We bend sheet steel on press brakes, and loading them by hand is slow and heavy work.
We need a six-axis robot arm that runs on a floor track along the press and carries a sheet gripper.

1. Quantity: 300 complete sets a year.
2. Load: 210 kg at the tool face, gripper included, with the wrist centre 2,655 mm from the arm's upright axis.
3. Blanks: flat, oily steel from 1.3 x 0.5 m up to 60 kg, lifted flat from a stack, laid on the die and followed as they bend. No blank may fall if a supply fails or one line breaks.
4. Speed, from the foot to the tool: 120, 105, 110, 140, 140 and 220 degrees a second; 1 m/s along the track.
5. Movement: at least 4 m of travel. The arm must face every direction, and the tool must turn at least 300 degrees either way.
6. Repeatability: 0.1 mm at the tool face with the track at rest.
7. Site: a pit 7.5 m long, 1.4 m wide and 300 mm deep, with a concrete floor. Carriage and arm may overhang its sides above floor level.
8. Access: no item brought in may be longer than 2.5 m. Our crane lifts 2 t.
9. Other tools must fit: tool face to ISO 9409-1-125-6-M10.
10. Supply: 400 V three-phase and air at 6 bar. The controller cabinet is supplied separately and stands beside the track.
11. Environment: oil mist and scale; IP54.
12. Safety: every axis must hold still without power. A laden carriage that runs away at full speed must be stopped at the track's end.
13. Fitters must be able to walk along the middle of the track; allow 1.5 kN on one foot.

**Design reasoning**

**What 210 kg at full reach does to the shoulder**

The load weighs 210 x 9.81 = 2.06 kN. I set the shoulder 312 mm ahead of the upright axis, with a lower arm of 1,075 mm. The forearm is 1,280 mm long and lies 225 mm above the elbow. With the lower arm leaning 76°, the reach is 312 + 1,075 sin 76° + √(1,280² + 225²) = 2,655 mm.

The tool face is then 2,343 + 215 = 2,558 mm from the shoulder, so the load alone asks 5.3 kN m of J2. The links add about 5 kN m, an estimate. That makes 10.3 kN m at standstill, and it decides most of the layout.

| Choice | Alternative | Why it loses |
|---|---|---|
| Spring balancer at J2 | Drive alone | 10.3 kN m, twice what a 5.5 kW motor gives through 201:1 |
| | Counterweight | 5.6 kN m at 0.6 m takes 950 kg, nearly the arm's own mass |
| Wrist motors behind the elbow | Motors at the wrist | 30 kg moved 1.54 m outward adds 0.45 kN m; J2 has 0.2 to spare |
| Rack and pinion | Ball screw | A 50 mm screw 5 m long whirls near 270 rpm; 1 m/s at 40 mm lead needs 1,500 |
| Bed in three sections | One bed of 6.6 m | Longer than the 2.5 m access |
| Swinging stop at J1 | Fixed stop | The 60 mm buffer at 265 mm radius alone takes 13° out of the circle |
| A valve on each gripper head | One common vacuum | One torn hose drops the blank |

**A balancer that rests when the arm is upright**

The rod pulls on a pin 240 mm behind the shoulder. Upright, its line passes within 3 mm of the axis and does nothing. At 76° the lever is 238 mm and the rod has moved 228 mm.

Three nested springs total about 50 N/mm. They pull 12 kN upright and 23.5 kN at full lean: 23.5 x 0.238 = 5.6 kN m. J2 keeps 10.3 - 5.6 = 4.7 kN m. Between 30° and 76° I estimate 4.9 at most, against 5.1 rated.

**What each axis needs and gets**

Cycloidal reducers give low backlash, and each has its own pair of angular bearings, which carries the joint; J5 has a ball bearing on its far side as well. The motors give 30 N m (main) and 12 N m (wrist), each with a spring-applied brake.

| Axis | Ratio | Needs | Rated / peak |
|---|---|---|---|
| J1 | 171 | about 2,800 kg m² stretched out; peak torque reaches 120°/s in 0.5 s | 4.3 / 12 kN m |
| J2 | 201 | 4.9 kN m | 5.1 / 14 kN m |
| J3 | 210 | about 4.4 kN m | 5.3 / 9.5 kN m |
| J4, J5 | 142, 140 | 0.82 kN m with gripper and 60 kg blank | 1.4, 1.38 / 2.9 kN m |
| J6 | 90 | 0.18 kN m, blank 0.3 m off centre | 0.83 / 1.5 kN m |
| Track | 20 | about 3 t, motor's inertia included, at 4 m/s²: 12 kN in short bursts | 9 / 14 kN |

The three wrist drives run forward as shafts inside one another, 55, 35 and 20 mm across. Bevel gears turn the corner at J5. Turning J4 therefore moves J5 and J6 too, and the controller must correct for it.

**Getting past a full circle**

A pin on the turret meets a lever in the base and lays it over, so J1 turns 185° either way. The arm's stops have polyurethane sleeves that cushion a slow overrun only. Software limits and brakes end a normal stroke.

**A straight track from short pieces**

Each section is 2,205 mm long, welded and then milled. One seat has shoulders for the master rail and the rack. The second rail has none; it is set by running the carriage along. Rails are butted near the bed joints, so the bed's screws and floor anchors keep the ends in line. Each anchor has two levelling screws on a floor plate.

The pinion's plate slides 4 mm either way to set backlash. Two hydraulic buffers under the carriage, one for each end, take 5,000 J each over 100 mm. The moving mass, with the motor's reflected inertia, acts like about 3 t: ½ x 3,000 x 1² = 1,500 J. A runaway drive still pushes, and may pass its set peak: the motor's full 84 N m make up to 84 x 20 / 0.06 = 28 kN at the rack. Over the 100 mm that adds 2,800 J, which makes 4,300 J in all. Rubber blocks of 100 x 180 x 90 mm would take 1,650 J each, too little even for the 2,900 J that their 50 mm of crush would ask. Oil resists more evenly: the end stop sees about 4.3 / 0.1 / 0.85 = 51 kN, 60 mm above its tie, and bends the tie's wall to about 180 MPa, under S235's 235.

The treads are 4 mm sheet with edges folded down 40 mm, between the ties and beside the section joints. Flat sheet beside a joint would see 250 MPa under a heel on its edge, where about half the tread carries. With the folds the longest span, 635 mm between ties, is the worst: 1,500 x 635 / 4 = 238,000 N mm on 1,855 mm³ is about 130 MPa. Grit strewn into the last coat of paint gives grip.

**Holding the blank**

Eight 80 mm cups at 0.6 bar pull 8 x 0.30 = 2.4 kN, four times the weight of 60 kg. With one head lost, the two next to it carry nearly all the weight, with twice the pull they need. A non-return valve on each head closes if air fails or a hose tears. Air is never switched off to let go; the ejector is told to blow off. The valves only buy time, as scale under a lip lets air in: when air pressure or vacuum drops, the controller has the robot lay the blank down at once, and the test must show that they hold for longer. A power cut can stop robot and compressor alike, so a 500 l air tank with a non-return valve at its inlet stands beside the cabinet. From 6 down to 4 bar it gives 500 x 2 = 1,000 l of free air, and the ejector takes 120 l/min at most: it sucks on for 8 min, in which the blank must be propped. After that only the valves hold it.

**Pieces, materials and processes at 300 sets a year**

| Pieces | Material | Process and what it asks |
|---|---|---|
| Base | cast iron | Sand-cast; 1.5° draft, 3 mm for milling |
| Turret, lower arm, balancer barrel | ductile iron | Sand-cast, hollow, with openings to hold and clear the cores |
| Forearm, wrist housings, covers | aluminium A356 | Sand-cast, lighter where mass hangs far out |
| Bed, carriage | mild steel S235 | Cut plate and box section, welded; seats milled afterwards |
| Gripper centre; wings and heads | S235; aluminium 6061-T6 | Welded; milled |
| Gears | 16MnCr5 | Turned, cut, carburised; flanks ground or lapped |
| Wrist drive shafts | hardened shaft steel | Ground stock, grooved and keyed |
| Balancer rod, eye | S355 | Turned and chromed; milled |
| Balancer springs | spring steel | Coiled, ends ground |
| Zero marks | stainless 304 | Laser-cut and engraved |

Bought: motors, reducers, track gearbox, guides, hydraulic buffers, energy chain, bearings, seals, cups, valves, ejector, air tank and rotary air union. The tank isn't in the model yet, nor are the floor anchors, which must be chosen for the concrete, the outstretched arm's tipping moment and a crash's 51 kN.

**Cables that turn with the arm**

An energy chain feeds a connector box on the base. The bundle rises through the hollow J1 reducer, with about 600 mm free to share the twist. A 38 mm conduit then climbs outside the lower arm, with 460 mm free over J2 and 1,000 mm over J3. The vacuum hose leaves a 1,020 mm loop that winds round the wrist, and the rotary union lets J6 turn.

**Building and servicing it**

1. Level, join and anchor the sections; fit rack, middle rails, outer rails and carriage.
2. Bolt down the base, then add turret, lower arm and forearm with their reducers.
3. Slide in the shafts; build the wrist's two halves on a bench, slide the first onto the shafts, add the tilting one and bolt on the gripper.
4. Lay the harness, connect the air tank, and pin in the balancer with the arm upright.
5. Fit covers, master the axes and glue on the zero marks.

Main motors come out without opening a joint, but take their brakes with them: first fix the arm so that it can neither fall nor, unloaded, be lifted by the balancer. The grease chambers at J1 to J3 and the two gear cases have a nipple and an outlet. The wrist reducers' chambers have flush plugs, where a nipple is screwed in to fill them.

**Check against the brief**

| Need | Verdict |
|---|---|
| 1. 300 a year | Processes chosen for it; not costed |
| 2. 210 kg at 2,655 mm | Met for reach; load not shown yet: J2 has 4% spare on estimated link masses, which must be worked out from the model before release, and then tested |
| 3. Blanks | Met for size (cups span 1,158 x 365 mm) and pull; a second oily sheet may cling and then fall, so the stack needs a sheet separator, which the model lacks; following the bend and holding time after air loss to be tested; in a power cut that also stops the compressor the tank gives 8 min to prop the blank, to be tested; grip while the brakes stop a moving arm isn't shown |
| 4. Speeds | Met by gearing at up to 3,850 motor rpm; under full load to be tested; missed with a full-weight blank, and open until the cups hold more or the buyer agrees: J1 must turn slower with it far out, at about 45°/s at full reach; so must J2, J3 and J6 while it hangs free, at about 50, 70 and 95°/s |
| 5. Movement | Met: 4.64 m, 370°, tool 360° either way |
| 6. Repeatability | To be tested |
| 7. Pit | Met: 6.62 m, or 6.70 m with the carriage's overhang in a crash, and 1.22 m wide |
| 8. Access and crane | Met: 2.21 m, with the energy chain rolled up; arm about 1.1 t on four M20 eyebolts |
| 9. Tool face | Met: six M10 on 125 mm, 80 mm recess, 10 mm dowel hole |
| 10. Supply | Met: 400 V motors; air set from 6 to 5 bar, and the ejector needs 4 |
| 11. IP54 | Seals fitted; to be tested, also with scale on the open rails and rack |
| 12. Safety | A brake on every axis, its torque still to be specified: J2's must hold 4,900 / 201 = 24 N m; buffers have about 16% spare with the drive still pushing, to be tested |
| 13. Walking | Met for strength by the sum: about 130 MPa under a heel on the tread's edge in the worst span, against S235's 235; edge and grip under oil to be tested |

Trade-offs, and what stays open:

- At full load and full speed J2 takes 4.9 x 1.83 = 9 kW and J3 4.4 x 1.92 = 8.4 kW, each from a 5.5 kW motor, so only in short moves; the press's cycle must be checked against the motor's curve.
- The J1 and wrist reducers must give more than standard units of their size, and have to be made to order; no maker has confirmed them yet.
- The springs see up to 850 MPa and need a preset high-strength grade; their fatigue life is still to be worked out.
- Conduit and vacuum hose bend tighter than is usual for constant flexing, and are wearing parts; a flexing test must set when to renew them.
- A full-weight oily blank must neither hang on edge nor swing at J1's full speed and reach: at a friction of 0.2 the cups hold 0.48 kN, against 0.59 on edge and 60 x 2.09² x 2.655 = 0.70 kN in the swing. While a blank hangs free, a safety-rated limit in the controller must bound the tool's tilt, speed and acceleration, so that no part of the sheet feels more than 2 m/s² along its face, gravity's share in a tilt included, nor more than 2 m/s² square to it on top of its weight. That asks 60 x 2 = 0.12 kN of the cups along the sheet, little more than half of the 0.2 x (1.8 - 0.71) = 0.22 kN that they hold with one head lost. It leaves J1 about 45°/s and J2 about 50°/s at full reach, J3 about 70°/s and J6 about 95°/s, each moving alone with the blank kept level, and a tilt of 11° at rest; a bent blank must be levelled while it still rests in the die, which may slow the way out. The cabinet's supplier has yet to be asked for this limit, and for a buffered supply that brings the axes to rest within it before the brakes close; in a power cut these could otherwise shake the blank off.
- After a crash at speed, J1's pin and lever are renewed and the lugs crack-tested.
- The lower arm's thick hubs need X-raying on the first castings.

design.py (build123d, millimetres) builds the pieces and their assembly, and ends with product, the parts list, where each made piece names the folder of its shop programs. Its other words: bodies: what moves as one, the first standing still; joins: how the copies of a body hold; joints: a tree, each at 0 in the pose drawn; stops: copies that meet at the end of a range; loops: pins that close a linkage; couples: gears, screws, belts and cables; followers: pushed along until they touch; springs: their two ends; order: each copy with the way it comes from, and how far; show: about six seconds of the product at work; stands: false if it is held, hung or bolted down; mounted: what a wall, door or bench holds; pushed: stays until it is moved on; yearly: how many are made in a year; spec: the ratings, loads, sizes and flows of such a product; drives: what moves each axis; tools: tool points with their payload; harnesses: wires and cables with their ends, holds and runs, cut to length. Part 1 of 6:

FILE: design.py
"""Six-axis robot arm, 210 kg at 2655 mm, with a spring balancer, on a floor track and with a sheet gripper.

Each link has a frame on its joint: X forward, Y to the robot's left, Z up. Castings are drawn in their link's frame,
round pieces along their own Z.
"""

import math
from bisect import bisect
from functools import cache
from itertools import accumulate
from typing import NamedTuple

from build123d import *


X, Y, Z, ORIGIN = Vector(1, 0, 0), Vector(0, 1, 0), Vector(0, 0, 1), Vector(0, 0, 0)
STANDING = (Align.CENTER, Align.CENTER, Align.MIN)
CUT = Mode.SUBTRACT

# ---------------------------------------------------------------- standards
PITCH = {3: 0.5, 4: 0.7, 5: 0.8, 6: 1, 8: 1.25, 10: 1.5, 12: 1.75, 16: 2, 20: 2.5, 24: 2}  # M24 is fine
TAP_DRILL = {3: 2.5, 4: 3.3, 5: 4.2, 6: 5, 8: 6.8, 10: 8.5, 12: 10.2, 16: 14, 20: 17.5, 24: 22}
CLEARANCE = {3: 3.4, 4: 4.5, 5: 5.5, 6: 6.6, 8: 9, 10: 11, 12: 13.5, 16: 17.5, 20: 22}
COUNTERBORE = {5: 10, 6: 11, 8: 15, 10: 18, 12: 20, 16: 26, 20: 36}
HEAD = {3: 5.5, 4: 7, 5: 8.5, 6: 10, 8: 13, 10: 16, 12: 18, 16: 24, 20: 30}  # ISO 4762
HEX_KEY = {3: 2.5, 4: 3, 5: 4, 6: 5, 8: 6, 10: 8, 12: 10, 16: 14, 20: 17}
BUTTON_HEAD = {6: (10.5, 3.3, 4)}  # ISO 7380: diameter, height, key
KEY = {20: (6, 3.5, 2.5), 24: (8, 4, 3), 25: (8, 4, 3), 35: (10, 3, 3), 40: (12, 5, 3), 55: (10, 3, 3)}  # DIN 6885 by shaft: width, sunk, proud; both tubes take the low 10 x 6
BEARING = {"6004": (20, 42, 12), "6910": (50, 72, 12), "6207": (35, 72, 17), "6011": (55, 90, 18), "6814": (70, 90, 10)}
BORE_UNDER = 0.012  # ISO 492: a bearing's bore lies under its size
CIRCLIP = {20: (19, 1.2, 2.6), 35: (33, 1.5, 3.9), 50: (47, 2, 5.1), 55: (52, 2, 5.4),  # DIN 471 by shaft: groove, thickness, width
           42: (44.5, 1.75, 4.1), 72: (75, 2.5, 6.4), 90: (93.5, 3, 7.6)}  # DIN 472 by bore
SHIM, SHIM_T = {20: 28, 25: 35, 50: 58}, 1  # outside by bore; the pack behind each bevel gear is chosen for its backlash
PLAY, WIDE_PLAY, RUN, TIGHT = 0.04, 0.16, 0.1, 0.04  # on the diameter: bored pilots, milled ones, running fits, keyed hubs
PRESSED = 0.1  # bushes and plugs
BONDED = ("6004", "6910", "6207")  # their outer rings slide into steel seats and are set with retaining compound; the others are pressed into aluminium
RING_SEAT = {name: outside + (PLAY if name in BONDED else -TIGHT) / 2 for name, (_, outside, _) in BEARING.items()}
LEAD = 0.5  # lead-in chamfers
STOCK, DRAFT = 3, 1.5  # castings: machining stock, draft
BACKLASH = 0.08  # taken off each gear's teeth
# Screws are class 12.9, set with medium threadlocker, which also seals those that end in a grease chamber.
# The flat joints of cable tube, motor plate and gear lid, and the box's lid and panel, get a film of flange sealant


class Bolts(NamedTuple):
    """A screwed joint: points on its face, the way to the heads, and the screws. through: the tapped wall, if they pass it."""
    points: list
    way: Vector
    size: int
    grip: float
    length: int
    through: float = 0

    @property
    def depth(self):
        return self.through or math.ceil(self.length - self.grip + 2 * PITCH[self.size])

    @property
    def drilled(self):
        return self.through or self.depth + math.ceil(2 * PITCH[self.size])

    def moved(self, place):
        return self._replace(points=[point(place, p) for p in self.points], way=heading(place, self.way))


class Seat(NamedTuple):
    """A machined bore: the middle of its mouth, the way out of it, its sizes and its lead-in."""
    mouth: Vector
    way: Vector
    d: float
    depth: float
    lead: float = LEAD


class Groove(NamedTuple):
    """A groove from z0 to z1 in a shaft or bore of diameter d, down to the diameter floor."""
    d: float
    floor: float
    z0: float
    z1: float


class Gear(NamedTuple):
    """Teeth from z0 to z1, round a bore."""
    module: float
    teeth: int
    bore: int
    z0: float
    z1: float

    @property
    def r(self):
        return self.module * self.teeth / 2

    @property
    def tip(self):
        return self.r + self.module


class Mitre(NamedTuple):
    """A straight bevel gear of 45 degrees, its apex at the origin and its back toward +Z."""
    module: float
    teeth: int
    face: float

    @property
    def cone(self):
        return self.module * self.teeth / math.sqrt(2)

    def corner(self, height, toe=False):
        """(r, z) of the point that stands so many modules above the pitch cone, at the heel or the toe."""
        share = (1 - toe * self.face / self.cone) / math.sqrt(2)
        return (self.cone + height * self.module) * share, (self.cone - height * self.module) * share


class Reducer(NamedTuple):
    """A two-stage cycloidal unit: output face at z = 0, the rest below it."""
    carrier_d: float
    body_d: float
    flange_d: float
    height: float
    gap: float
    flange_t: float
    input_d: float
    ratio: int
    o_ring: float


class Motor(NamedTuple):
    """An AC servo motor: flange face at z = 0, shaft toward -Z; stator, brake and encoder end at the heights given."""
    side: float
    flange: float
    stator: float
    brake: float
    encoder: float
    cap_d: float
    pilot: float
    shaft_d: int
    shaft: float
    collar: float
    bolts: Bolts
    o_ring: float


def at(origin, way=Z):
    """The place of a round piece whose Z points along way."""
    return Plane(origin, x_dir=Y if abs(way.X) > 0.9 else X, z_dir=way).location


def point(place, p=ORIGIN):
    return (place * Pos(p)).position


def heading(place, way):
    return point(place, way) - point(place)


def polar(centre, axis, r, angle):
    u, v = (Y, Z) if axis.X else (X, Z) if axis.Y else (X, Y)
    return Vector(centre) + (u * math.cos(math.radians(angle)) + v * math.sin(math.radians(angle))) * r


def circle(centre, axis, d, count, start=0, skip=()):
    return [polar(centre, axis, d / 2, start + k * 360 / count) for k in range(count) if k not in skip]


def grid(xs, ys, zs):
    return [Vector(x, y, z) for x in xs for y in ys for z in zs]


def both(half, middle=0):
    return [middle - half, middle + half]


def circlip_groove(d, z, way):
    """Its circlip bears at z and lies toward way, 1 or -1."""
    floor, t, _ = CIRCLIP[d]
    return Groove(d, floor, *sorted((z, z + way * (t + (0.1 if t < 2 else 0.15)))))


def plug_ports(centre, r):
    """Grease inlet and outlet, above and below."""
    return [Bolts([centre + way * r], way, 8, 0, 10) for way in (Z, -Z)]


# ---------------------------------------------------------------- axes
MOUNT_Z = 470  # the base's underside above the floor of the pit
SHOULDER = Vector(312, 0, 670)
LOWER_ARM, ELBOW_RISE, FOREARM, HAND = 1075, 225, 1280, 215
POSE = {"J1": 36, "J2": -9, "J3": -33, "J4": 33, "J5": 77, "J6": -42}
LIMITS = {"J1": (-185, 185), "J2": (-60, 76), "J3": (-79, 233), "J4": (-360, 360), "J5": (-125, 125), "J6": (-360, 360)}  # J3: against the lower arm

FLOOR = Location()
BASE = Pos(0, 0, MOUNT_Z) * Rot(0, 0, 90)
TURRET = BASE * Rot(0, 0, POSE["J1"])
ARM = TURRET * Pos(SHOULDER) * Rot(0, POSE["J2"], 0)
ELBOW = ARM * Pos(0, 0, LOWER_ARM) * Rot(0, -POSE["J3"], 0)
WRIST = ELBOW * Pos(FOREARM, 0, ELBOW_RISE) * Rot(POSE["J4"], 0, 0)
TILT = WRIST * Rot(0, -POSE["J5"], 0)
TOOL = TILT * at(X * HAND, X) * Rot(0, 0, POSE["J6"])

# ---------------------------------------------------------------- bought drives
MAIN_MOTOR = Motor(174, 18, 195, 245, 290, 104, 114.3, 35, 60, 15, Bolts(circle(ORIGIN, Z, 200, 4, 45), Z, 12, 18, 35), 125)
WRIST_MOTOR = Motor(130, 12, 110, 142, 175, 86, 110, 24, 58, 15, Bolts(circle(ORIGIN, Z, 145, 4, 45), Z, 8, 12, 30, 20), 116)
REDUCER = {"J1": Reducer(340, 380, 456, 120, 22, 60, 150, 41, 315),
           "J2": Reducer(320, 360, 430, 120, 8, 47, 56, 201, 220),
           "J3": Reducer(284, 304, 356, 105, 8, 37, 56, 210, 220),
           "J4": Reducer(160, 180, 226, 78, 12, 38, 80, 91, 146),
           "J5": Reducer(160, 180, 226, 70, 4, 32, 40, 67, 100),
           "J6": Reducer(120, 138, 176, 58, 3, 30, 40, 93, 62)}
MOTOR_SET_BACK = 40  # from a main reducer's back to its motor's flange
SEAL_WALL, SEAL_WIDTH, CORD, CASE_RING_Z = 6, 7, 3, 8
TUBE_SEAL_SIZE, JOURNAL_SEAL_SIZE, NOSE_SEAL_SIZE = (100, 120, 12), (75, 90, 8), (55, 72, 8)  # DIN 3760: shaft, bore, width

# ---------------------------------------------------------------- track
TRACK_PINION, PINION_RECESS = Gear(3, 40, 30, 5, 35), (98, 6)
RACK_TEETH, RACK_SIDE, RACK_Y = 117, 30, -183
RACK_PITCH = math.pi * TRACK_PINION.module
RACK_LENGTH = RACK_TEETH * RACK_PITCH
TRACK_MID, GAUGE, SECTION = -790, 620, 2 * RACK_LENGTH  # the bed is three like sections, each welded and milled on its own, and bolted end to end
SECTIONS = [Pos(TRACK_MID + k * SECTION, 0, 0) for k in (-1, 0, 1)]
SLEEPER, SLEEPER_Y, SLEEPER_PITCH = (150, 1200, 20), 135, 735
TIE_X = [k * SLEEPER_PITCH for k in (-1, 0, 1)]
SLEEPER_X = [section.position.X + x for section in SECTIONS for x in TIE_X]
FLOOR_PLATE, SLEEPER_Z = (160, 120, 12), 20  # at each anchor the sleeper stands on two levelling screws, and these on a plate
ANCHOR_D, ANCHORS = 26, grid([0], both(425, -SLEEPER_Y), [0])
LEVELLING = Bolts(grid(both(50), [p.Y for p in ANCHORS], [SLEEPER[2]]), Z, 20, 0, 50, SLEEPER[2])
SLEEPERS, SLEEPER_TOP = [Pos(x, SLEEPER_Y, SLEEPER_Z) for x in SLEEPER_X], SLEEPER_Z + SLEEPER[2]
BED_BEAM, TIE = (150, 200, 8, 16), (100, 100, 10, 20)  # box sections: width, height, wall, corner
TIE_LENGTH = GAUGE - BED_BEAM[0]
BED_TOP = SLEEPER_TOP + BED_BEAM[1]
JOINT_PLATE, VENT_D = (GAUGE + BED_BEAM[0] + 20, BED_BEAM[1] + 10, 20), 16  # it shuts both beams at each end of a section
BEAM_LENGTH = SECTION - 2 * JOINT_PLATE[2]
JOINT_PLATES = [section * at(way * SECTION / 2 + Z * (BED_TOP - JOINT_PLATE[1] / 2), -way) for section in SECTIONS for way in (-X, X)]
JOINT_BOLTS, JOINT_NUT = Bolts(grid([-190, -65, 65, 190], both(70), [0]), Z, 16, JOINT_PLATE[2], 60), (24, 14.8)
RAIL_SEAT, RAIL_SEAT_Y, DATUM_H = (200, 20), 285, 5  # milled on the welded bed; a land is left beside each rail
RAIL_Z = BED_TOP + RAIL_SEAT[1]
RAIL, RAIL_PITCH, RAIL_HOLES = (45, 38), 105, 21  # size 45 profile rail
RAIL_LENGTH = RAIL_HOLES * RAIL_PITCH  # each guide is a matched set of one length a section, butted half a pitch from the end holes
BLOCK, BLOCK_TOP = (170, 120, 50), RAIL_Z + 60
BLOCKS = grid([-785, 490], both(GAUGE / 2), [BLOCK_TOP])
RISER_W, RISER_H, RISER_SEAT = 140, 66, 1
DECK_X, DECK_Y, DECK_T, DECK_HOLE_D = (-890, 600), (-410, 440), 40, 360
DRIVE_TONGUE = (-1160, 250)  # the deck runs out under the track motor: its end and its width
DECK_Z = BLOCK_TOP + RISER_H - RISER_SEAT + DECK_T
BASE_PAD = (700, 140, MOUNT_Z - DECK_Z)
OUTPUT_D, OUTPUT_PILOT = 100, (50, 5)  # the gearbox's flange: ISO 9409-1 size 80, with twelve M10 that hold 2800 N m by friction alone
PINION_BOLTS = Bolts(circle(ORIGIN, Z, 80, 12, 15), Z, 10, TRACK_PINION.z1 - PINION_RECESS[1], 45)
PINION_WAY = (5, 3)  # the rack seat's edge is rebated under the pinion's teeth: width, depth
DRIVE_PLATE, DRIVE_SHIFT, JACK_BLOCK = (300, 230, 20), 4, (60, 25, 20)  # the plate slides either way to set the pinion's backlash
TRACK_DRIVE = Vector(-1000, RACK_Y + TRACK_PINION.r, DECK_Z + DRIVE_PLATE[2])
JACK_SCREW, JACK_GAP = Bolts([TRACK_DRIVE + Vector(0, DRIVE_PLATE[1], -DRIVE_PLATE[2]) / 2], Y, 10, 50, 50), 8
JACK_AT = Pos(JACK_SCREW.points[0] + Y * (JACK_GAP + JACK_BLOCK[1] / 2))
JACK_THREAD = Bolts([Y * JACK_BLOCK[1] / 2], Y, JACK_SCREW.size, 0, 0, JACK_BLOCK[1])
LUBRICATOR = Bolts([Vector(-790, RACK_Y, DECK_Z)], Z, 16, 0, 20, DECK_T)
RACKS = [section * Pos(x, RACK_Y, RAIL_Z) for section in SECTIONS for x in both(RACK_LENGTH / 2)]
GEARBOX_H, GEARBOX_NOSE, GEARBOX_RATIO = 190, 140, 20
GEARBOX_SEAT = Seat(ORIGIN, Z, 130, DRIVE_PLATE[2])
END_STOP, STOP_Y = (70, 180, 110), 40  # a bar on the last tie, as high as the buffers; the deck passes over it
BUFFER, BUFFER_POST, BUFFER_Z = (150, 90, 90), (50, 180), 300  # under the deck: reach and flange; one buffer stops the laden carriage from full speed, even while the drive still pushes
BUFFER_BODY, BUFFER_ROD_D, BUFFER_HEAD = (64, 170), 25, (50, 18)  # the body passes back through the post; its rod gives way by 100
BUFFERS = [Pos(x, STOP_Y, BUFFER_Z) * Rot(0, 0, turn) for x, turn in ((-620, 180), (250, 0))]
WALKWAY, WALKWAY_FLANGE = (2200, 350, 4), (SLEEPER_PITCH - TIE[0] - 20, 40)  # its edges are folded down between the ties; its last coat of paint is strewn with grit
WALKWAY_END_FOLD = SLEEPER_PITCH + TIE[0] / 2 + 10, SECTION / 2 - 48  # they are folded beyond the outer ties too, as far as the joint screws
END_STOPS = [Pos(x, STOP_Y, BED_TOP + WALKWAY[2]) for x in (SLEEPER_X[0], SLEEPER_X[-1])]
STROKE = [stop.position.X - point(buffer, X * (BUFFER[0] + END_STOP[0] / 2)).X for stop, buffer in zip(END_STOPS, BUFFERS)]
TRAY, TRAY_T, TRAY_Y, CHAIN_Y = (WALKWAY[0], 290, 235), 3, 590, 560
SERVICE_COVER, SERVICE_COVER_T, SERVICE_FOOT = (330, 370, 160), 2, 28
SERVICE_AT, SERVICE_UNIT_AT = Pos(-523, -195, DECK_Z), Pos(-615, -170, DECK_Z)
TRUNK_X, TRUNK_GATE = -408, (76, 70)  # the cables cross the deck here, through a gate in either side of the cover

RAIL_BOLTS = Bolts(grid([(k + 0.5) * RAIL_PITCH - RAIL_LENGTH / 2 for k in range(RAIL_HOLES)], [0], [0]), Z, 12, 21, 35, RAIL_SEAT[1])  # those of one section
RAILS = [Pos(0, y, RAIL_Z) for y in both(GAUGE / 2)]
GUIDE_RAILS = [Pos(TRACK_MID + k * RAIL_LENGTH, 0, 0) * rail for rail in RAILS for k in (-1, 0, 1)]
RACK_BOLTS = Bolts(grid([125 * k for k in range(-4, 5)], [-16], [0]), Z, 8, RACK_SIDE, 45, RAIL_SEAT[1])
END_STOP_BOLTS = Bolts(grid(both(20), [-65, 0, 65], [-WALKWAY[2]]), Z, 12, 100, 110, TIE[2])
BUFFER_BOLTS = Bolts(grid([0], both(33), both(33)), X, 10, 20, 40)
WALKWAY_BOLTS = Bolts(grid(TIE_X, both(WALKWAY[1] / 2 - 25), [0]), Z, 6, WALKWAY[2], 12, TIE[2])
TIE_TAPS = [WALKWAY_BOLTS._replace(points=[p + Z * TIE[1] / 2 for p in WALKWAY_BOLTS.points if not p.X]), END_STOP_BOLTS.moved(Pos(0, STOP_Y, TIE[1] / 2 + WALKWAY[2]))]
BLOCK_BOLTS = Bolts(grid(both(40), both(50), [0]), Z, 12, 92, 110)
GEARBOX_BOLTS = Bolts(circle(ORIGIN, Z, 200, 4), Z, 12, 18, 35, DRIVE_PLATE[2])
DRIVE_WASHER = (17, 30, 3)
DRIVE_BOLTS = Bolts(grid(both(122), both(80), [-DRIVE_PLATE[2]]), Z, 16, DRIVE_PLATE[2] + DRIVE_WASHER[2], 50, DECK_T)
SERVICE_COVER_BOLTS = Bolts(grid([-130, 50], both(SERVICE_COVER[1] / 2 + 16), [0]), Z, 6, SERVICE_COVER_T, 12)
SERVICE_BOLTS = Bolts(grid([0], both(75), [0]), Z, 8, 10, 25)

# ---------------------------------------------------------------- base
BASE_SIDE, BASE_CORNER, BASE_FOOT, BASE_WALL = 660, 70, 32, 16
BASE_CONE, BASE_TOP, BASE_ROOF = (318, 226), 195, 146
BOX_BACK, BOX_WIDTH, BOX_TOP, BOX_FLOOR = -545, 340, 185, 16
BOX_HATCH = (-410, 200, 270)  # middle, length, width
BOX_LID, BOX_LID_T, PANEL, PANEL_T = (250, 320), 3, (320, 176), 5
PANEL_AT = Plane((BOX_BACK, 0, 92), x_dir=-Y, z_dir=-X).location
J1_AT = at(Z * 190, -Z)
J1_CARRIER_SEAT = Seat(Z * BASE_TOP, Z, REDUCER["J1"].carrier_d, BASE_TOP - J1_AT.position.Z)
BASE_BOLTS = Bolts(grid(both(295), both(225), [0]) + grid(both(225), both(295), [0]), Z, 20, BASE_FOOT - 2, 65, BASE_PAD[2])
DOWEL = (16, 40)
BASE_DOWELS = [Seat(Vector(295, 170) * side, -Z, DOWEL[0], DOWEL[1] / 2 + 2, 0) for side in (1, -1)]
EYEBOLT_HOLES = Bolts(grid(both(170), both(295), [BASE_FOOT]), Z, 20, 0, 30, BASE_FOOT)  # the folded arm is lifted by four slings on M20 eyebolts here
BOX_WALL, GLAND_D = (-305, -285), 50  # shuts the connector box off from the base's open hollow
J1_STOP_R, SWING_Z, SWING_LEVER, SWING_T, SWING = 265, 55, (28, 16, 197), 40, 24  # the turret's pin lays this lever over, and so gets past 180 degrees either way
SWING_BOSS, SWING_PIN = (96, 216, 192), (20, 100)
SWING_PIVOT = Vector(J1_STOP_R + SWING_BOSS[0] / 2 - 2, 0, SWING_Z)
BOX_LID_BOLTS = Bolts(grid(both(111, BOX_HATCH[0]), both(148), [BOX_TOP]), Z, 5, BOX_LID_T, 10)
PANEL_BOLTS = Bolts(grid([-130, 0, 130], both(80), [0]), Z, 5, PANEL_T, 12)
SOCKET_W, SOCKETS = 36, [Pos(x, 0, PANEL_T) for x in (-115, -50)]  # bulkhead housings: size 24 B for the motors, 16 B for the encoders
SOCKET_CUTS, SOCKET_SPANS = (108, 82), (130, 103)  # the lengths of their cut-outs, and between their screws
SOCKET_BOLTS = [Bolts(grid(both(16), both(span / 2), [0]), Z, 4, 5, 10, PANEL_T) for span in SOCKET_SPANS]
BATTERY_CASE, BATTERY_AT = 74, Pos(95, 18, PANEL_T)
BATTERY_BOLTS = Bolts(grid(both(43), both(30), [0]), Z, 4, 5, 10, PANEL_T)
AIR_INLET, AIR_INLET_D = Vector(70, -48, PANEL_T), 16
EARTH_BOLT = Bolts([Vector(0, -52, 0)], -Z, 5, 1, 6, PANEL_T)
EARTH_BAR, EARTH_BAR_AT = (90, 12, 10), Pos(BOX_HATCH[0], 95, BOX_FLOOR + 8)  # on a bare pad of the base itself, under the lid
EARTH_BAR_BOLTS = Bolts(grid(both(39), [0], [0]), Z, 5, EARTH_BAR[2], 20)
STRAP_BOLT, STRAP_BOSS_D = Bolts([ORIGIN], Z, 6, 2, 12), 24  # an earth strap joins base and carriage
BASE_STRAP, DECK_STRAP = Pos(255, -255, BASE_FOOT + 4), Pos(200, 400, DECK_Z)
BED_EARTH_BOLT = Bolts([Vector(SLEEPER_X[0] - 60, 0, SLEEPER_TOP)], Z, 6, 2, 12, SLEEPER[2])
BOARD, BOARD_AT, STANDOFF = (72, 100, 1.6), Pos(10, 15, PANEL_T - 12) * Rot(0, 180, 0), (4.2, 12)
BOARD_HOLES = grid(both(31), both(45), [0])
ENCODER_NETS = {j: ["+5V_B" if k in (4, 5, 6) else "+5V_A", "GND", f"SD{k}_P", f"SD{k}_N", "BACKUP", "SCREEN"] for k, j in enumerate([*POSE, "Track"], 1)}  # pins 1 to 6 of each encoder's plug
SIGNAL_NETS = ["+24V", "GND", *[net for nets in ENCODER_NETS.values() for net in nets[2:4]]]
TUBE_D, TUBE_BORE, TUBE_H = 100, 90, 204
TUBE_LINER = (78, 6, 18)  # the sleeved bundle slides on it: bore, collar, and how far it reaches into the base
TUBE_BOLTS = Bolts(circle(ORIGIN, Z, 120, 4, 45), Z, 6, 8, 20)
DRAIN, DRAIN_BOSS = Bolts([Vector(0, -255, 170)], -Y, 12, 0, 12), (40, 50, 186)  # J1's old grease is pushed down through the reducer and out here
SUMP, SUMP_WAY_D = Vector(0, -140, J1_AT.position.Z), 24  # it lies under one of the carrier's three ways

# ---------------------------------------------------------------- turret
DRUM_R, DRUM_Z, DRUM_TOP, GEAR_ROOF = 232, 272, 390, 364
J1_GEAR, J1_PINION = Gear(2.5, 100, 112, 0, 25), Gear(2.5, 24, 35, 17, 47)
J1_GEAR_Z = 330
J1_MOTOR = at((0, -J1_GEAR.r - J1_PINION.r, DRUM_TOP)) * Rot(0, 0, 180)
ROOF_BOSS = (24, 5)  # under the motor's inner screws, so that their holes stay out of the grease: diameter, height
J1_GEAR_BOLTS = Bolts(circle(Z * 3, Z, 131, 6), Z, 6, 15, 25)
TUBE_SEAL = Seat(Z * DRUM_TOP, Z, *TUBE_SEAL_SIZE[1:])
ARM_Y = 130  # output faces of J2 and J3
J2_AT = at(SHOULDER + Y * ARM_Y, Y)
J2_FACE, J2_BACK, J2_HOUSING_R, DISH_R = 75, -38, 222, 150
J2_MOTOR = at(SHOULDER + Y * (ARM_Y - REDUCER["J2"].height - MOTOR_SET_BACK), -Y) * Rot(0, 0, 90)
PEDESTAL = [(95, 360, 20), (195, 360, 10), (195, 285, 20), (312, 285, 20), (350, 410, 80), (500, 555, 20), (95, 680, 20)]  # the neck under the J2 housing: a cored box
PEDESTAL_Y, PEDESTAL_WALL = (J2_BACK, J2_FACE - 1), 24
BUTTRESS = [(176, -140), (224, -70, 120), (290, -20), (290, 58), (212, 106, 120), (150, 168)]  # blends it into the drum
PEDESTAL_ROOM = [(60, 440), (119, 440, 8), (119, 400, 14), (244, 400, 12), (244, 230), (272, 230), (332, 428, 12), (332, 452, 10), (240, 460), (160, 505, 16), (119, 476, 10), (60, 476)]  # open behind and below
TOOLING_HOLES = [Vector(x, PEDESTAL_Y[1], z) for x, z in ((140, 460), (160, 422), (175, 470), (310, 426), (274, 340))]  # they hold the casting on the mill
TRUNNION, BALANCER_Y, BRACKET_GAP, BRACKET_T = Vector(-330, 0, 665), 225, 152, 32
OUTRIGGER_X, OUTRIGGER_Z, OUTRIGGER_KEEL = (-113, 38), (318, 388), 30  # its flanks carry the fork pockets; with its keel it is so stiff that both trunnions give alike
OUTRIGGER_WALLS, OUTRIGGER_WINDOW = (36, 22), (50, 70, 24)  # it is a cored box: flanks, roof and floor; the sand leaves below
OUTER_BRACKET = [(-245, 400, 20), (-110, 400, 10), (-110, 350, 14), (35, 350, 14), (35, 400, 10),
                 (146, 400, 15), (121, 528, 30), (-5, 555, 15), (-20, 600, 20), (-440, 785, 56)]  # its front edge leans back
INNER_BRACKET = [(-215, 375), (-75, 375), (-95, 470, 60), (-250, 700, 120), (-432, 758, 56)]
CHEEK_PLANE = Plane((0, BALANCER_Y + BRACKET_GAP + 15, 0), x_dir=Z, z_dir=Y)
CHEEK_ROWS = [(296, -98, 22, -10, 12, 2.4), (345, -160, 42, -10, 38, 2.4), (410, -238, 52, -10, 53, 2.6), (480, -277, 44, -10, 56, 2.6), (560, -318, -12, -10, 49, 2.6),
              (610, -343, -60, -10, 37, 2.6), (660, -368, -174, -10, 23, 2.6), (704, -362, -276, -10, 11, 2.4)]  # the outer cheek swells from its pin to its root: height, back, front, inner, outer, fullness
CHEEK_ROOT = [(-300, 404), (-106, 404, 24), (-106, 280), (31, 280), (31, 404, 12), (80, 404), (80, 760), (-420, 760)]  # it keeps clear of the fork pockets
CHEEK_DISH = (-125, 495, 85, 26)  # its hollow side: middle, radius, depth
CHEEK_SPARE_HOLES = Bolts(grid([-70, -5], [CHEEK_PLANE.origin.Y + 57], [450, 500]), Y, 10, 0, 14)  # on bosses, for the user's equipment
FORK_POCKET, FORK_LENGTH = (140, 80, 10, 20), 190
FORK_POCKETS = [Pos(x + way * FORK_POCKET[0] / 2, 340, 355) * Rot(0, 90 - 90 * way, 0) for x, way in zip(OUTRIGGER_X, (-1, 1))]
FORK_BOLTS = Bolts(grid([-FORK_POCKET[0] / 2], [-75, -35, 5, 45], [0]), X, 16, FORK_POCKET[2], 30)
STOP_PIN, STOP_BUFFER, STOP_LUG_R, STOP_DOG_R = (45, 65), (60, 46), 40, 30  # the pins of J1, J2 and J3: diameter, depth in the casting; their sleeves
# Software limits and brakes end each stroke; the sleeves cushion a slow overrun only. After a crash at speed, pin and lever are renewed and the lugs crack-tested
STOP_PULLER = Bolts([Z * (STOP_BUFFER[1] + 4)], Z, 12, 0, 18)  # its hole lets the air out as the pin is pressed in
J2_STOP_R, J2_DOG_ANGLE, J2_DOG_END = 255, 180, 92  # the dog stands behind the rod pin; one pin is in the neck, the other behind the lower arm
J1_STOP = Seat(Vector(-J1_STOP_R, 0, DRUM_Z), -Z, *STOP_PIN)
J2_STOPS = [Seat(polar(SHOULDER + Y * J2_FACE, Y, J2_STOP_R, J2_DOG_ANGLE - a - over), Y, *STOP_PIN) for a, over in zip(LIMITS["J2"], both(14.5))]
COVER_SIDE, COVER_H, COVER_WALL, COVER_WINDOW = 204, 303, 5, (70, 284)
COVER_BOLTS = Bolts(grid(both(113), both(58), [0]), Z, 6, 6, 16)

# ---------------------------------------------------------------- balancer: Z from the trunnions along the rod
PIN_D, CRANK, LUG_R, LUG_Y, EYE = 40, 240, 50, (162, 285), (90, 54, 52, 52)  # eye: outside, width, length and breadth of its neck
ROD_PIN = Vector(-CRANK, BALANCER_Y, 0)
ROD_LINE = point(ARM, ROD_PIN) - point(TURRET, TRUNNION + Y * BALANCER_Y)
BARREL = Plane(point(TURRET, TRUNNION + Y * BALANCER_Y), x_dir=heading(TURRET, Y), z_dir=ROD_LINE).location
BARREL_R, BARREL_WALL, BARREL_Z, BARREL_LID_T, BOSS = 136, 14, (-176, 322), 22, (90, 150)
BUSH, THRUST_WASHER, END_PLAY = (48, 22), (22, 38, 1.5), 0.3  # a washer under each trunnion pin centres the barrel
ROD_LENGTH, PISTON_T = 480, 22
PISTON_Z = ROD_LINE.length - EYE[2] - ROD_LENGTH
SPRINGS = {"outer": (20, 236, 8, 735), "middle": (17, 190, 9.25, 675), "inner": (14, 150, 11, 625)}  # wire, outside, coils, free: 12 kN upright, 24 kN at full reach
SPRING_STEP = 5  # plate and lid centre each spring on a step of its own; the middle one is wound left-handed
SPRING_FOOT = {which: PISTON_Z + (k - 1) * SPRING_STEP for k, which in enumerate(SPRINGS)}
SPRING_FITTED = {which: BARREL_Z[1] - k * SPRING_STEP - SPRING_FOOT[which] for k, which in enumerate(SPRINGS)}
ROD_GUIDE, GUIDE_COLLAR, GUIDE_BUSH, WIPER = (60, 130), (68, 5), (44, 30), (48, 4)  # diameter and length of each
EYE_THREAD = Bolts([-Y * EYE[2]], -Y, 24, 0, 26, 32)
EYE_LOCK, STUD_RELIEF = Bolts([Vector(0, 14 - EYE[2], EYE[1] / 2)], Z, 6, 0, 12, 16), Groove(EYE_THREAD.size, 21, ROD_LENGTH, ROD_LENGTH + 5)
BARREL_BOLTS = Bolts(circle(ORIGIN, Z, 2 * BARREL_R - BARREL_WALL, 12, 15), Z, 8, BARREL_LID_T - 8, 30)
BARREL_CAP_SEAT = Seat(Z * BARREL_Z[0], -Z, 76, BARREL_WALL + 4)
BARREL_CAP_BOLTS = Bolts(circle(ORIGIN, Z, 104, 4), Z, 6, 18, 30, BARREL_WALL + 4)  # they also take the jack that pushes the rod out to its pin
TRUNNION_SEATS = [Seat(way * BOSS[1], way, *BUSH) for way in (X, -X)]
PISTON_BOLT = Bolts([ORIGIN], -Z, 20, PISTON_T, 55)
PIN_HEAD, PIN_BOLTS = (92, 12), Bolts(circle(ORIGIN, Z, 68, 4, 45), Z, 6, 5, 16)
TRUNNION_PINS = [at(TRUNNION + Y * BALANCER_Y + way * (BRACKET_GAP + BRACKET_T), way) for way in (Y, -Y)]
TRUNNION_PIN_LENGTH = BRACKET_GAP + BRACKET_T - BOSS[1] + BUSH[1] - THRUST_WASHER[2] - END_PLAY
ROD_PIN_AT = at((-CRANK, LUG_Y[1], 0), Y)
ROD_PIN_SEAT = Seat(ROD_PIN_AT.position, Y, PIN_D, 116)
PIN_NIPPLE, PIN_GREASE_D, PIN_OVERRUN = Bolts([Z * PIN_HEAD[1]], Z, 6, 0, 6), 3, 2
PIN_OUTLETS = {"trunnion pin": Vector(0, PIN_D / 2, BUSH[1] / 2 - TRUNNION_PIN_LENGTH), "rod pin": Vector(0, PIN_D / 2, BALANCER_Y + 5.5 - LUG_Y[1])}  # where the grease meets the bushes

# ---------------------------------------------------------------- lower arm
ARM_PARTING = 215
ARM_PLANE = Plane((0, ARM_PARTING, 0), x_dir=Z, z_dir=Y)
ARM_ROWS = [(-205, -205, 205, -75, 105, 6), (110, -172, 207, -73, 101, 5.5), (220, -112, 208, -69, 90, 4.5), (330, -80, 208, -65, 78, 3.5),
            (520, -60, 208, -63, 72, 3.2), (700, -60, 206, -63, 68, 3.2), (840, -78, 200, -64, 64, 3.6), (950, -130, 192, -65, 61, 5),
            (1250, -175, 175, -65, 60, 6)]  # along, back, front, inner, outer, fullness
ARM_ROOM = [(105, -152, 190, -58, 84, 5), (220, -97, 194, -55, 76, 4.3), (330, -66, 195, -52, 65, 3.5), (520, -47, 195, -50, 59, 3.2), (700, -47, 193, -50, 55, 3.2), (840, -64, 187, -51, 51, 3.6),
            (975, -120, 176, -51, 47, 5)]
LUG = [(-150, -112), (-322, -12, LUG_R), (-60, 300), (-60, 190), (-170, 90)]
ELBOW_AXIS = Z * LOWER_ARM
HUB_PAD = (10, 4, 190)  # how far the hubs' pads stand out round the carriers, how much they widen, and up to which y
J2_DISH, J3_DISH = (160, 165, 116, 152), (143, 175, 112, 152)  # bolt floor: radius, y; inner floor: radius, y
CORE_HOLES = [Seat(Vector(72, 150, z), -Y, 80, 12) for z in (390, 740)]
OUTER_CORE_HOLE = Seat(Vector(62, 300, 298), Y, 80, 12)
ARM_SPARE_HOLES, DISH_HOLE = Bolts(grid(both(92, 72), [282], [745, 860]), Y, 8, 0, 8), Bolts([Vector(10, J3_DISH[3], 1140)], Y, 8, 0, 8)  # for the user's equipment
J3_STOP_R, J3_DOG_ANGLE, J3_DOG = 212, 295, (145, 41)  # a lobe on the hub's pad, low enough to pass the forearm and its cover: its place and radius

# ---------------------------------------------------------------- forearm
GEAR_FACE, GEAR_FLOOR, FOREARM_END, FOREARM_WALL = -160, -87, 965, 12
FOREARM_ROWS = [(GEAR_FACE - 8, 105, 440, -130, 130, 4), (-95, 105, 438, -130, 130, 4), (-25, 105, 375, -124, 124, 3), (60, 103, 338, -120, 120, 2.5),
                (250, 100, 338, -120, 120, 2.5), (600, 98, 342, -118, 118, 2.4), (850, 106, 342, -117, 117, 2.1), (FOREARM_END + 8, 110, 340, -115, 115, 2)]
KEEL_ROWS = [(20, -170, 200, -40, 70, 4), (120, -120, 200, -60, 74, 4), (210, -35, 200, -76, 76, 4), (300, 25, 200, -76, 76, 4), (450, 76, 200, -70, 70, 3.5), (640, 114, 200, -45, 45, 3)]
FOREARM_TOOLING = [Vector(215, 74, 0), Vector(270, 74, 32), Vector(330, 74, 58), Vector(400, 74, 78)]  # holes through the keel that hold the casting; plugged afterwards
KEEL_PLUG_Y, HOLE_PLUG_H = (64, 62, 61, 54), 8
FOREARM_SPARE_HOLES = Bolts(grid([-105, -65], [131], [212, 250]), Y, 8, 0, 12)  # for the user's equipment
J3_AT = at(Y * ARM_Y, Y)
J3_FACE, J3_BACK, J3_HOUSING_R = 85, -38, 184
J3_MOTOR = at(Y * (ARM_Y - REDUCER["J3"].height - MOTOR_SET_BACK), -Y) * Rot(0, 0, -22)
J3_STOP = Seat(polar(Y * J3_FACE, Y, J3_STOP_R, J3_DOG_ANGLE + 180 - sum(LIMITS["J3"]) / 2), Y, *STOP_PIN)  # the lobe meets it from either side, 4 degrees past the limits
ELBOW_STOP_RING, ELBOW_STOP_NECK = (80, 100, 40, 60), 56  # the buffer round its head: bore, outside, from and to
TOOLING_LUG = polar(Y * J3_FACE, Y, J3_STOP_R, 164.5)
SHAFT_LINE = Z * ELBOW_RISE
J4_GEAR, J4_PINION = Gear(2, 81, 55, 0, 14), Gear(2, 52, 24, 61, 77)
J5_GEAR, J5_PINION = Gear(2, 46, 35, 0, 16), Gear(2, 22, 24, 28, 45)
J6_GEAR, J6_PINION = Gear(2, 40, 20, 0, 16), Gear(2, 28, 24, 8, 26)
J6_GEAR_X, J5_GEAR_X, J4_GEAR_X, BULKHEAD = -156, -136, -103, (-62, -34)
J6_HUB, J6_SPACER, J6_TAIL = (36, 27), 3, 3  # the hub lies between a spacer on the bearing and a circlip on the shaft's tail
SHAFT_BEARING = {"J4": ("6011", -27), "J5": ("6207", -76), "J6": ("6004", -126)}  # each locates its shaft, and begins at that x; the front ends float
PINION_ROOM, NOSE_WALL = (120, -82), (905, 919)  # round the J4 pinion: diameter, floor; the plate that shuts the J4 reducer's grease chamber
MOTOR_PLATE_T, FOREARM_FOOT = 20, -240  # the casting stands on the flat of its tooling lug
BULKHEAD_HOLES, BULKHEAD_DEPTH = circle(SHAFT_LINE + X * (BULKHEAD[0] - 4), X, 144, 12, skip=(8, 9, 10)), 36  # they hold the casting too, and are plugged to keep the grease in
WRIST_MOTOR_AXES = {"J4": SHAFT_LINE + Z * (J4_GEAR.r + J4_PINION.r), "J5": SHAFT_LINE - Y * (J5_GEAR.r + J5_PINION.r), "J6": SHAFT_LINE + Y * (J6_GEAR.r + J6_PINION.r)}
WRIST_MOTORS = {j: at(WRIST_MOTOR_AXES[j] + X * (GEAR_FACE - MOTOR_PLATE_T), -X) * Rot(0, 0, turn) for j, turn in (("J4", 90), ("J5", 0), ("J6", -90))}
J4_BEARING_SEAT = Seat(SHAFT_LINE + X * (SHAFT_BEARING["J4"][1] - 9), -X, RING_SEAT["6011"], BEARING["6011"][2] + 9)
J4_BEARING_GROOVE = circlip_groove(BEARING["6011"][1], SHAFT_BEARING["J4"][1], -1)
NOSE_SEAL = Seat(SHAFT_LINE + X * NOSE_WALL[1], X, NOSE_SEAL_SIZE[1], NOSE_SEAL_SIZE[2] + 2)
PLATE_DOWEL, PLATE_DOWELS = (8, 32), [Vector(GEAR_FACE, y, z) for y, z in ((74, 127), (-116, 356))]  # they fix the three centre distances
PLATE_DOWEL_SEATS = [Seat(p, -X, PLATE_DOWEL[0], PLATE_DOWEL[1] / 2, 0) for p in PLATE_DOWELS]
PLATE_SLOT = (PLATE_DOWEL[0] + 2, PLATE_DOWEL[0] + PLAY)  # the first dowel places the plate; the second only clocks it, in a slot that points at the first: length, width
PLATE_SLOT_PLANE = Plane(PLATE_DOWELS[1], x_dir=PLATE_DOWELS[0] - PLATE_DOWELS[1], z_dir=-X)
MOTOR_PLATE_BOLTS = Bolts([Vector(GEAR_FACE, side * y, z) for y, z in ((45, 118), (100, 150), (116, 315), (100, 395)) for side in (-1, 1)], -X, 8, 11, 25)
ELBOW_COVER = [(143, 100, 15), (143, 422, 30), (65, 472, 30), (-240, 472, 30), (-300, 422, 30), (-300, 35, 20), (-140, 35, 20), (-55, 100, 20)]
ELBOW_COVER_DEPTH, COVER_LIP = 212, 3.3  # its mouth is milled out to a lip that fits the motor plate
MOTOR_PLATE = [(139.5, 104, 12), (139.5, 419, 27), (63, 468, 27), (-238, 468, 27), (-296.5, 419, 27), (-296.5, 104, 12)]
ELBOW_COVER_BOLTS = [Bolts(grid([GEAR_FACE - MOTOR_PLATE_T / 2], [y], [135, 320, 390]), way, 6, 3.4, 16) for y, way in ((MOTOR_PLATE[0][0], Y), (MOTOR_PLATE[-1][0], -Y))]
GROMMET = Seat(Vector(GEAR_FACE - MOTOR_PLATE_T, -185, 410), -X, 56, MOTOR_PLATE_T)
J4_AT = at(SHAFT_LINE + X * (FOREARM_END + REDUCER["J4"].flange_t + REDUCER["J4"].gap), X)
COLLAR_D, COLLAR_L, COLLAR_RIM = 222, 45, (232, 4, 226.5)  # the wrist's collar covers the J4 reducer's seal; its rim laps over the case: outside, length, bore
COLLAR_JOURNAL, COLLAR_GAP = 36, 1  # the wrist body turns in it with a gap that keeps dirt out
EJECTOR, EJECTOR_AT = (120, 70, 30), Plane((GEAR_FACE, -215, 290), x_dir=Z, z_dir=X).location
EJECTOR_BOLTS = Bolts(grid(both(45), [0], [0]), Z, 5, EJECTOR[2], 40, MOTOR_PLATE_T)

# ---------------------------------------------------------------- wrist, about its centre
WRIST_BACK = J4_AT.position.X - FOREARM
BEVEL_BOX_R, BEVEL_ROOM_R, J5_FACE, J5_SEAT_R = 66, 50, -98, 113
NECK_WAIST = 47  # half the neck's height, where the tilt housing's boss comes up to it at either end of J5
NECK_ROWS = [(-212, -66, 66, -66, 66, 2), (-176, -63, 62, -62, 62, 2.1), (-140, -61, 53, -51, 51, 3.2), (-100, -66, 52, *both(NECK_WAIST), 4), (-20, -70, 50, *both(NECK_WAIST), 4)]
J5_AT, J6_AT = at(Y * -134, -Y), at(X * 198, X)
J5_MITRE, J6_MITRE = Mitre(3, 25, 12), Mitre(3, 17, 10)
MITRE_BACK, J5_PINION_BACK, J5_GEAR_BACK = 44, 86, 58  # from the apex to the backs of the hubs' shims
SLEEVE_BEARINGS, J5_PINION_END, COUPLING = (J5_PINION_BACK, 150), 185, (32, 63)
SLEEVE_D, SLEEVE_FLANGE = 80, (112, 12)
CROSS_GEARS = Gear(2.5, 50, 20, 10, 26), Gear(2.5, 34, 20, 10, 26)
CROSS_X, CROSS_HUB = CROSS_GEARS[0].r + CROSS_GEARS[1].r, 30
CROSS_GEAR_Y, JOURNAL_END, JOURNAL_SEAL_D, CARTRIDGE_D, LINER_D = 80, 83, JOURNAL_SEAL_SIZE[0], 60, 56
CASE_Y, CASE_FLOOR, CASE_R, CASE_WALL, CASE_LID_T = (55, 108), 78, (80, 60), 12, 24
CASE_FLANKS, CASE_HEEL, CASE_CORNER = (88, 66), 76, 6  # the gear case is a block, rounded about J5: its half widths behind and in front, and its radii there
LID_FACE, LID_EDGE, LID_POCKET = (218, 116, 22, (47, 0)), 5, 16  # the cast lid draws in to an oblong face
JOURNAL_SLEEVE = (53, CASE_FLOOR - BEARING["6814"][2])  # the hard track of the J5 seal, from and to
J6_FACE, CHEEK_Y, CHEEK_T = 165, -132, 24
CARTRIDGE_BOLTS = Bolts(circle(Z * CASE_FLOOR, Z, 71, 3, 60), Z, 5, JOURNAL_END - CASE_FLOOR, 14)

CASE_LID_BOLTS = Bolts([polar(Y * CASE_Y[1], Y, CASE_R[0] - CASE_WALL / 2, a) for a in (155, 205)]
                       + grid([CROSS_X / 2], [CASE_Y[1]], both(65)) + grid([148], [CASE_Y[1]], both(52)), Y, 5, 5, 16)
CHEEK_BOLTS = Bolts(grid([130, 152], [CHEEK_Y], both(26)), -Y, 10, 13, 35)
DOWEL_SEATS = [Seat(Vector(138, CHEEK_Y, z), -Y, DOWEL[0], 22, 0) for z in both(52)]  # two dowels carry J5's torque from the cheek into the housing
TORQUE_ARM, TORQUE_PIN = (178, 30, 5), (240, 12)
TORQUE_ARM_BOLTS = Bolts(grid([95, 140], [CHEEK_Y - CHEEK_T], [0]), -Y, 6, TORQUE_ARM[2], 16)
FLANGE_D, FLANGE_T = 160, HAND - J6_AT.position.X  # ISO 9409-1-125-6-M10
FLANGE_RECESS, FLANGE_DOWEL, FLANGE_SPIGOT = Seat(ORIGIN, Z, 80, 8), Seat(X * 62.5, Z, 10, 10), (50, 3)
END_WASHER, BIG_WASHER = (28, 3, 8), (50, 3, 10)  # outside, thickness, screw

# the bolt rings of the six reducers: the case's in the frame of the link that holds it, the carrier's about its output face
CASE_BOLTS = {"J1": Bolts(circle(Z * DRUM_Z, Z, 420, 24, 7.5, skip=(0, 1, 10, 11, 17, 18, 22, 23)), Z, 12, 104, 130),
              "J2": Bolts(circle(SHOULDER + Y * J2_FACE, Y, 398, 16), Y, 12, 34, 55),
              "J3": Bolts(circle(Y * J3_FACE, Y, 331, 16), Y, 12, 24, 50),
              "J4": Bolts(circle(SHAFT_LINE + X * FOREARM_END, X, 200, 12, 15), X, 8, 72, 90),
              "J5": Bolts(circle(Y * J5_FACE, Y, 202, 12, 15), -Y, 8, 23, 40),
              "J6": Bolts(circle(X * J6_FACE, X, 156, 12, 15, skip=(0, 11)), X, 8, 20, 35)}
CARRIER_BOLTS = {"J1": Bolts(circle(ORIGIN, Z, 280, 12, 15), -Z, 16, 104, 130),
                 "J2": Bolts(circle(ORIGIN, Z, 276, 21), Z, 16, J2_DISH[1] - ARM_Y, 60),
                 "J3": Bolts(circle(ORIGIN, Z, 254, 18), Z, 12, J3_DISH[1] - ARM_Y, 70),
                 "J4": Bolts(circle(ORIGIN, Z, 130, 12, 15), -Z, 10, 67, 90),
                 "J5": Bolts(circle(ORIGIN, Z, 130, 12), Z, 10, 11, 30),
                 "J6": Bolts(circle(ORIGIN, Z, 100, 12, 15), Z, 8, 8, 20)}
CASE_AT = {"J1": J1_AT, "J2": J2_AT, "J3": J3_AT, "J4": J4_AT, "J5": J5_AT, "J6": J6_AT}
CARRIER_AT = {"J1": J1_AT, "J2": J3_AT, "J3": Pos(ELBOW_AXIS) * J3_AT, "J4": at(X * WRIST_BACK, X), "J5": J5_AT, "J6": Pos(0, 0, -FLANGE_T)}
CASE_SEAT = {j: Seat(point(CASE_AT[j], -Z * (r.gap + r.flange_t)), heading(CASE_AT[j], Z), r.body_d, r.height + room - r.gap - r.flange_t, 1)
             for (j, r), room in zip(REDUCER.items(), (52, 8, 8, 32, 4, 3))}
GREASE = {chamber: (Bolts([inlet], way, 6, 0, 6), Bolts([outlet], way, size, 0, size)) for chamber, way, size, inlet, outlet in (
    ("J1", Z, 12, Vector(-160, -75, DRUM_TOP), Vector(110, 120, DRUM_TOP)),
    ("J2", -Y, 12, *[point(J2_MOTOR, -Y * y) for y in both(125)]),
    ("J3", -Y, 12, *[point(J3_MOTOR, Y * y) for y in both(125)]),
    ("plate", -X, 12, *[Vector(GEAR_FACE - MOTOR_PLATE_T, y, z) for y, z in ((0, 143), (-86, 320))]),
    ("lid", Y, 8, *grid([CROSS_X / 2], [CASE_Y[1] + CASE_LID_T], both(30))))}  # a nipple, and an outlet whose plug is taken out for greasing
PLUG_PORTS = {"J4": plug_ports(SHAFT_LINE + X * (NOSE_WALL[1] + 7), 118), "J5": plug_ports(ORIGIN, BEVEL_BOX_R + 2), "J6": plug_ports(X * 137, REDUCER["J6"].flange_d / 2 + 2)}
PLUG, PLUG_SUNK, PLUG_WAY = (8, 8), 3, 36  # the wrist's three grease chambers have flush plugs; a nipple takes their place to fill them

# ---------------------------------------------------------------- gripper: Z out of the flange, X along the beam
UNION_H, UNION_D, UNION_RING = 50, 156, 196
GRIPPER_FOOT, COLUMN, BEAM_Z = (160, 15), (80, 40, 6, 12), 410
GRIPPER_BEAM, GRIPPER_BEAM_LENGTH = (60, 60, 5, 10), 1020
COLUMN_ENDS, WING_Z, WING_T, WING_EDGE = (UNION_H + GRIPPER_FOOT[1], BEAM_Z - GRIPPER_BEAM[1] / 2), BEAM_Z + GRIPPER_BEAM[1] / 2, 30, 3
WING = [(60, 30, 12), (60, -30, 40), (120, -345, 20), (575, -345, 20), (555, -215, 40), (555, -150, 12), (388, -150, 12), (388, -50, 12), (518, -30, 12), (518, 135, 12), (270, 135, 40)]
WING_WINDOW = [(190, -115, 20), (330, -115, 20), (385, -245, 20), (215, -245, 20)]
WINGS = [Pos(0, 0, WING_Z + WING_T / 2) * Rot(0, turn, 0) for turn in (180, 0)]
WING_BOLTS = Bolts(grid([-180, -60, 60, 180], both(12), [0]), Z, 8, WING_T, 40, GRIPPER_BEAM[2])
WING_SEATS = [Pos(x, 0, WING_Z) for x in both(290)]
GRIP_HEAD, HEAD_CORNER, HEAD_EDGE, HEAD_LUG = (190, 120, 70), 12, 4, (37, 45)  # a solid block, rebated over a corner of its wing; the lug is left at its outer end
GRIP_HEADS = {side: [Pos(side * x, y, WING_Z) for x, y in ((497, -135), (460, 150))] for side in (-1, 1)}
HEAD_BOLTS = Bolts(grid(both(35), [-37], [WING_T]), -Z, 10, WING_T, 45)
CUP_D, CUP_H, GALLERY_Z = 80, 28, 50  # two bellows cups on each head, fed by a gallery drilled along it
CUP_PORTS, CUP_PORT_DEPTH = Bolts(grid(both(42), [-10], [GRIP_HEAD[2]]), Z, 10, 0, 8), GRIP_HEAD[2] - GALLERY_Z - 1
HEAD_INLETS = {side: Bolts([Vector(-side * GRIP_HEAD[0] / 2, CUP_PORTS.points[0].Y, GALLERY_Z)], -X * side, 12, 0, 8) for side in GRIP_HEADS}
GALLERY = TAP_DRILL[12], GRIP_HEAD[0] / 2 + CUP_PORTS.points[1].X + 2
HOLDING_VALVE = (17, 24)  # a non-return valve on each head, so that a cup or hose that leaks vents no other head
MANIFOLD, MANIFOLDS = (70, 36, 30), [Pos(x, -60, WING_Z + WING_T) * Rot(0, 0, turn) for x, turn in ((-200, 180), (200, 0))]
MANIFOLD_BOLTS = Bolts(grid(both(22), [0], [0]), Z, 4, MANIFOLD[2], 40, WING_T)
GRIPPER_BOLTS = Bolts(circle(ORIGIN, Z, 125, 6, 30), Z, 10, UNION_H + GRIPPER_FOOT[1], 80, FLANGE_T)

# ---------------------------------------------------------------- what holds the harness: Z off the pad, X along the bundle
CLAMP, CLAMP_COVER_T = (30, 71, 29), 3  # DIN 3015-1, group 5
BUNDLE_D, BASE_BUNDLE_D, TRACK_BUNDLE_D = 23, 28, 35
CONDUIT = (29, 38)  # bore and outside of the grey conduit up the arm
CLAMP_BOLTS = Bolts(grid([0], both(26), [0]), Z, 6, 2 * CLAMP[2] + CLAMP_COVER_T, 70)
CLAMP_PLATE = (185, 84, 12)  # in the tray
HUB_PLATE, HUB_PLATE_AT = (92, 84, 12), Plane((22, 313, 202), x_dir=(0.2, 0, 1), z_dir=Y).location
HUB_PLATE_BOLTS, HUB_PLATE_OVERHANG = Bolts(grid(both(14), both(32), [0]), Z, 8, 3, 16), 18
HUB_CLAMP = Pos(-48, 0, HUB_PLATE[2])
PLATE_CLAMPS = [Pos(x, 0, CLAMP_PLATE[2]) for x in both(77)]
BASE_CLAMP = Pos(-335, 0, BOX_FLOOR + 8)
GLAND = Seat(Vector(BOX_WALL[0], 0, BASE_CLAMP.position.Z + CLAMP[2]), -X, GLAND_D, BOX_WALL[1] - BOX_WALL[0])
TURRET_CLAMPS = [Pos(0, 165, DRUM_TOP) * Rot(0, 0, 90), Plane((108, BALANCER_Y + BRACKET_GAP, 476), x_dir=X, z_dir=-Y).location]
AXIS_PLATE, AXIS_PLATE_AT = (60, 348, 12), Plane((0, -CLAMP[2], SHOULDER.Z), x_dir=Z, z_dir=Y).location  # holds the bundle on the J1 axis, so that 600 mm of it share the twist
AXIS_CLAMPS = [Pos(0, y, 0) for y in (0, -160)]  # the bundle rises through the first, and comes down through the second
AXIS_PLATE_X, AXIS_PLATE_SEAT = 112, (72, 80)  # its seat on the back of the J2 housing
AXIS_PLATE_BOLTS = Bolts(grid(both(16), both(12, AXIS_PLATE_X + 8), [0]), -Z, 8, AXIS_PLATE[2], 25)
ARM_CLAMP = Plane((76, 290, 740), x_dir=Z, z_dir=Y).location
FOREARM_CLAMP = Pos(100, 45, 345) * Rot(0, 0, 30)
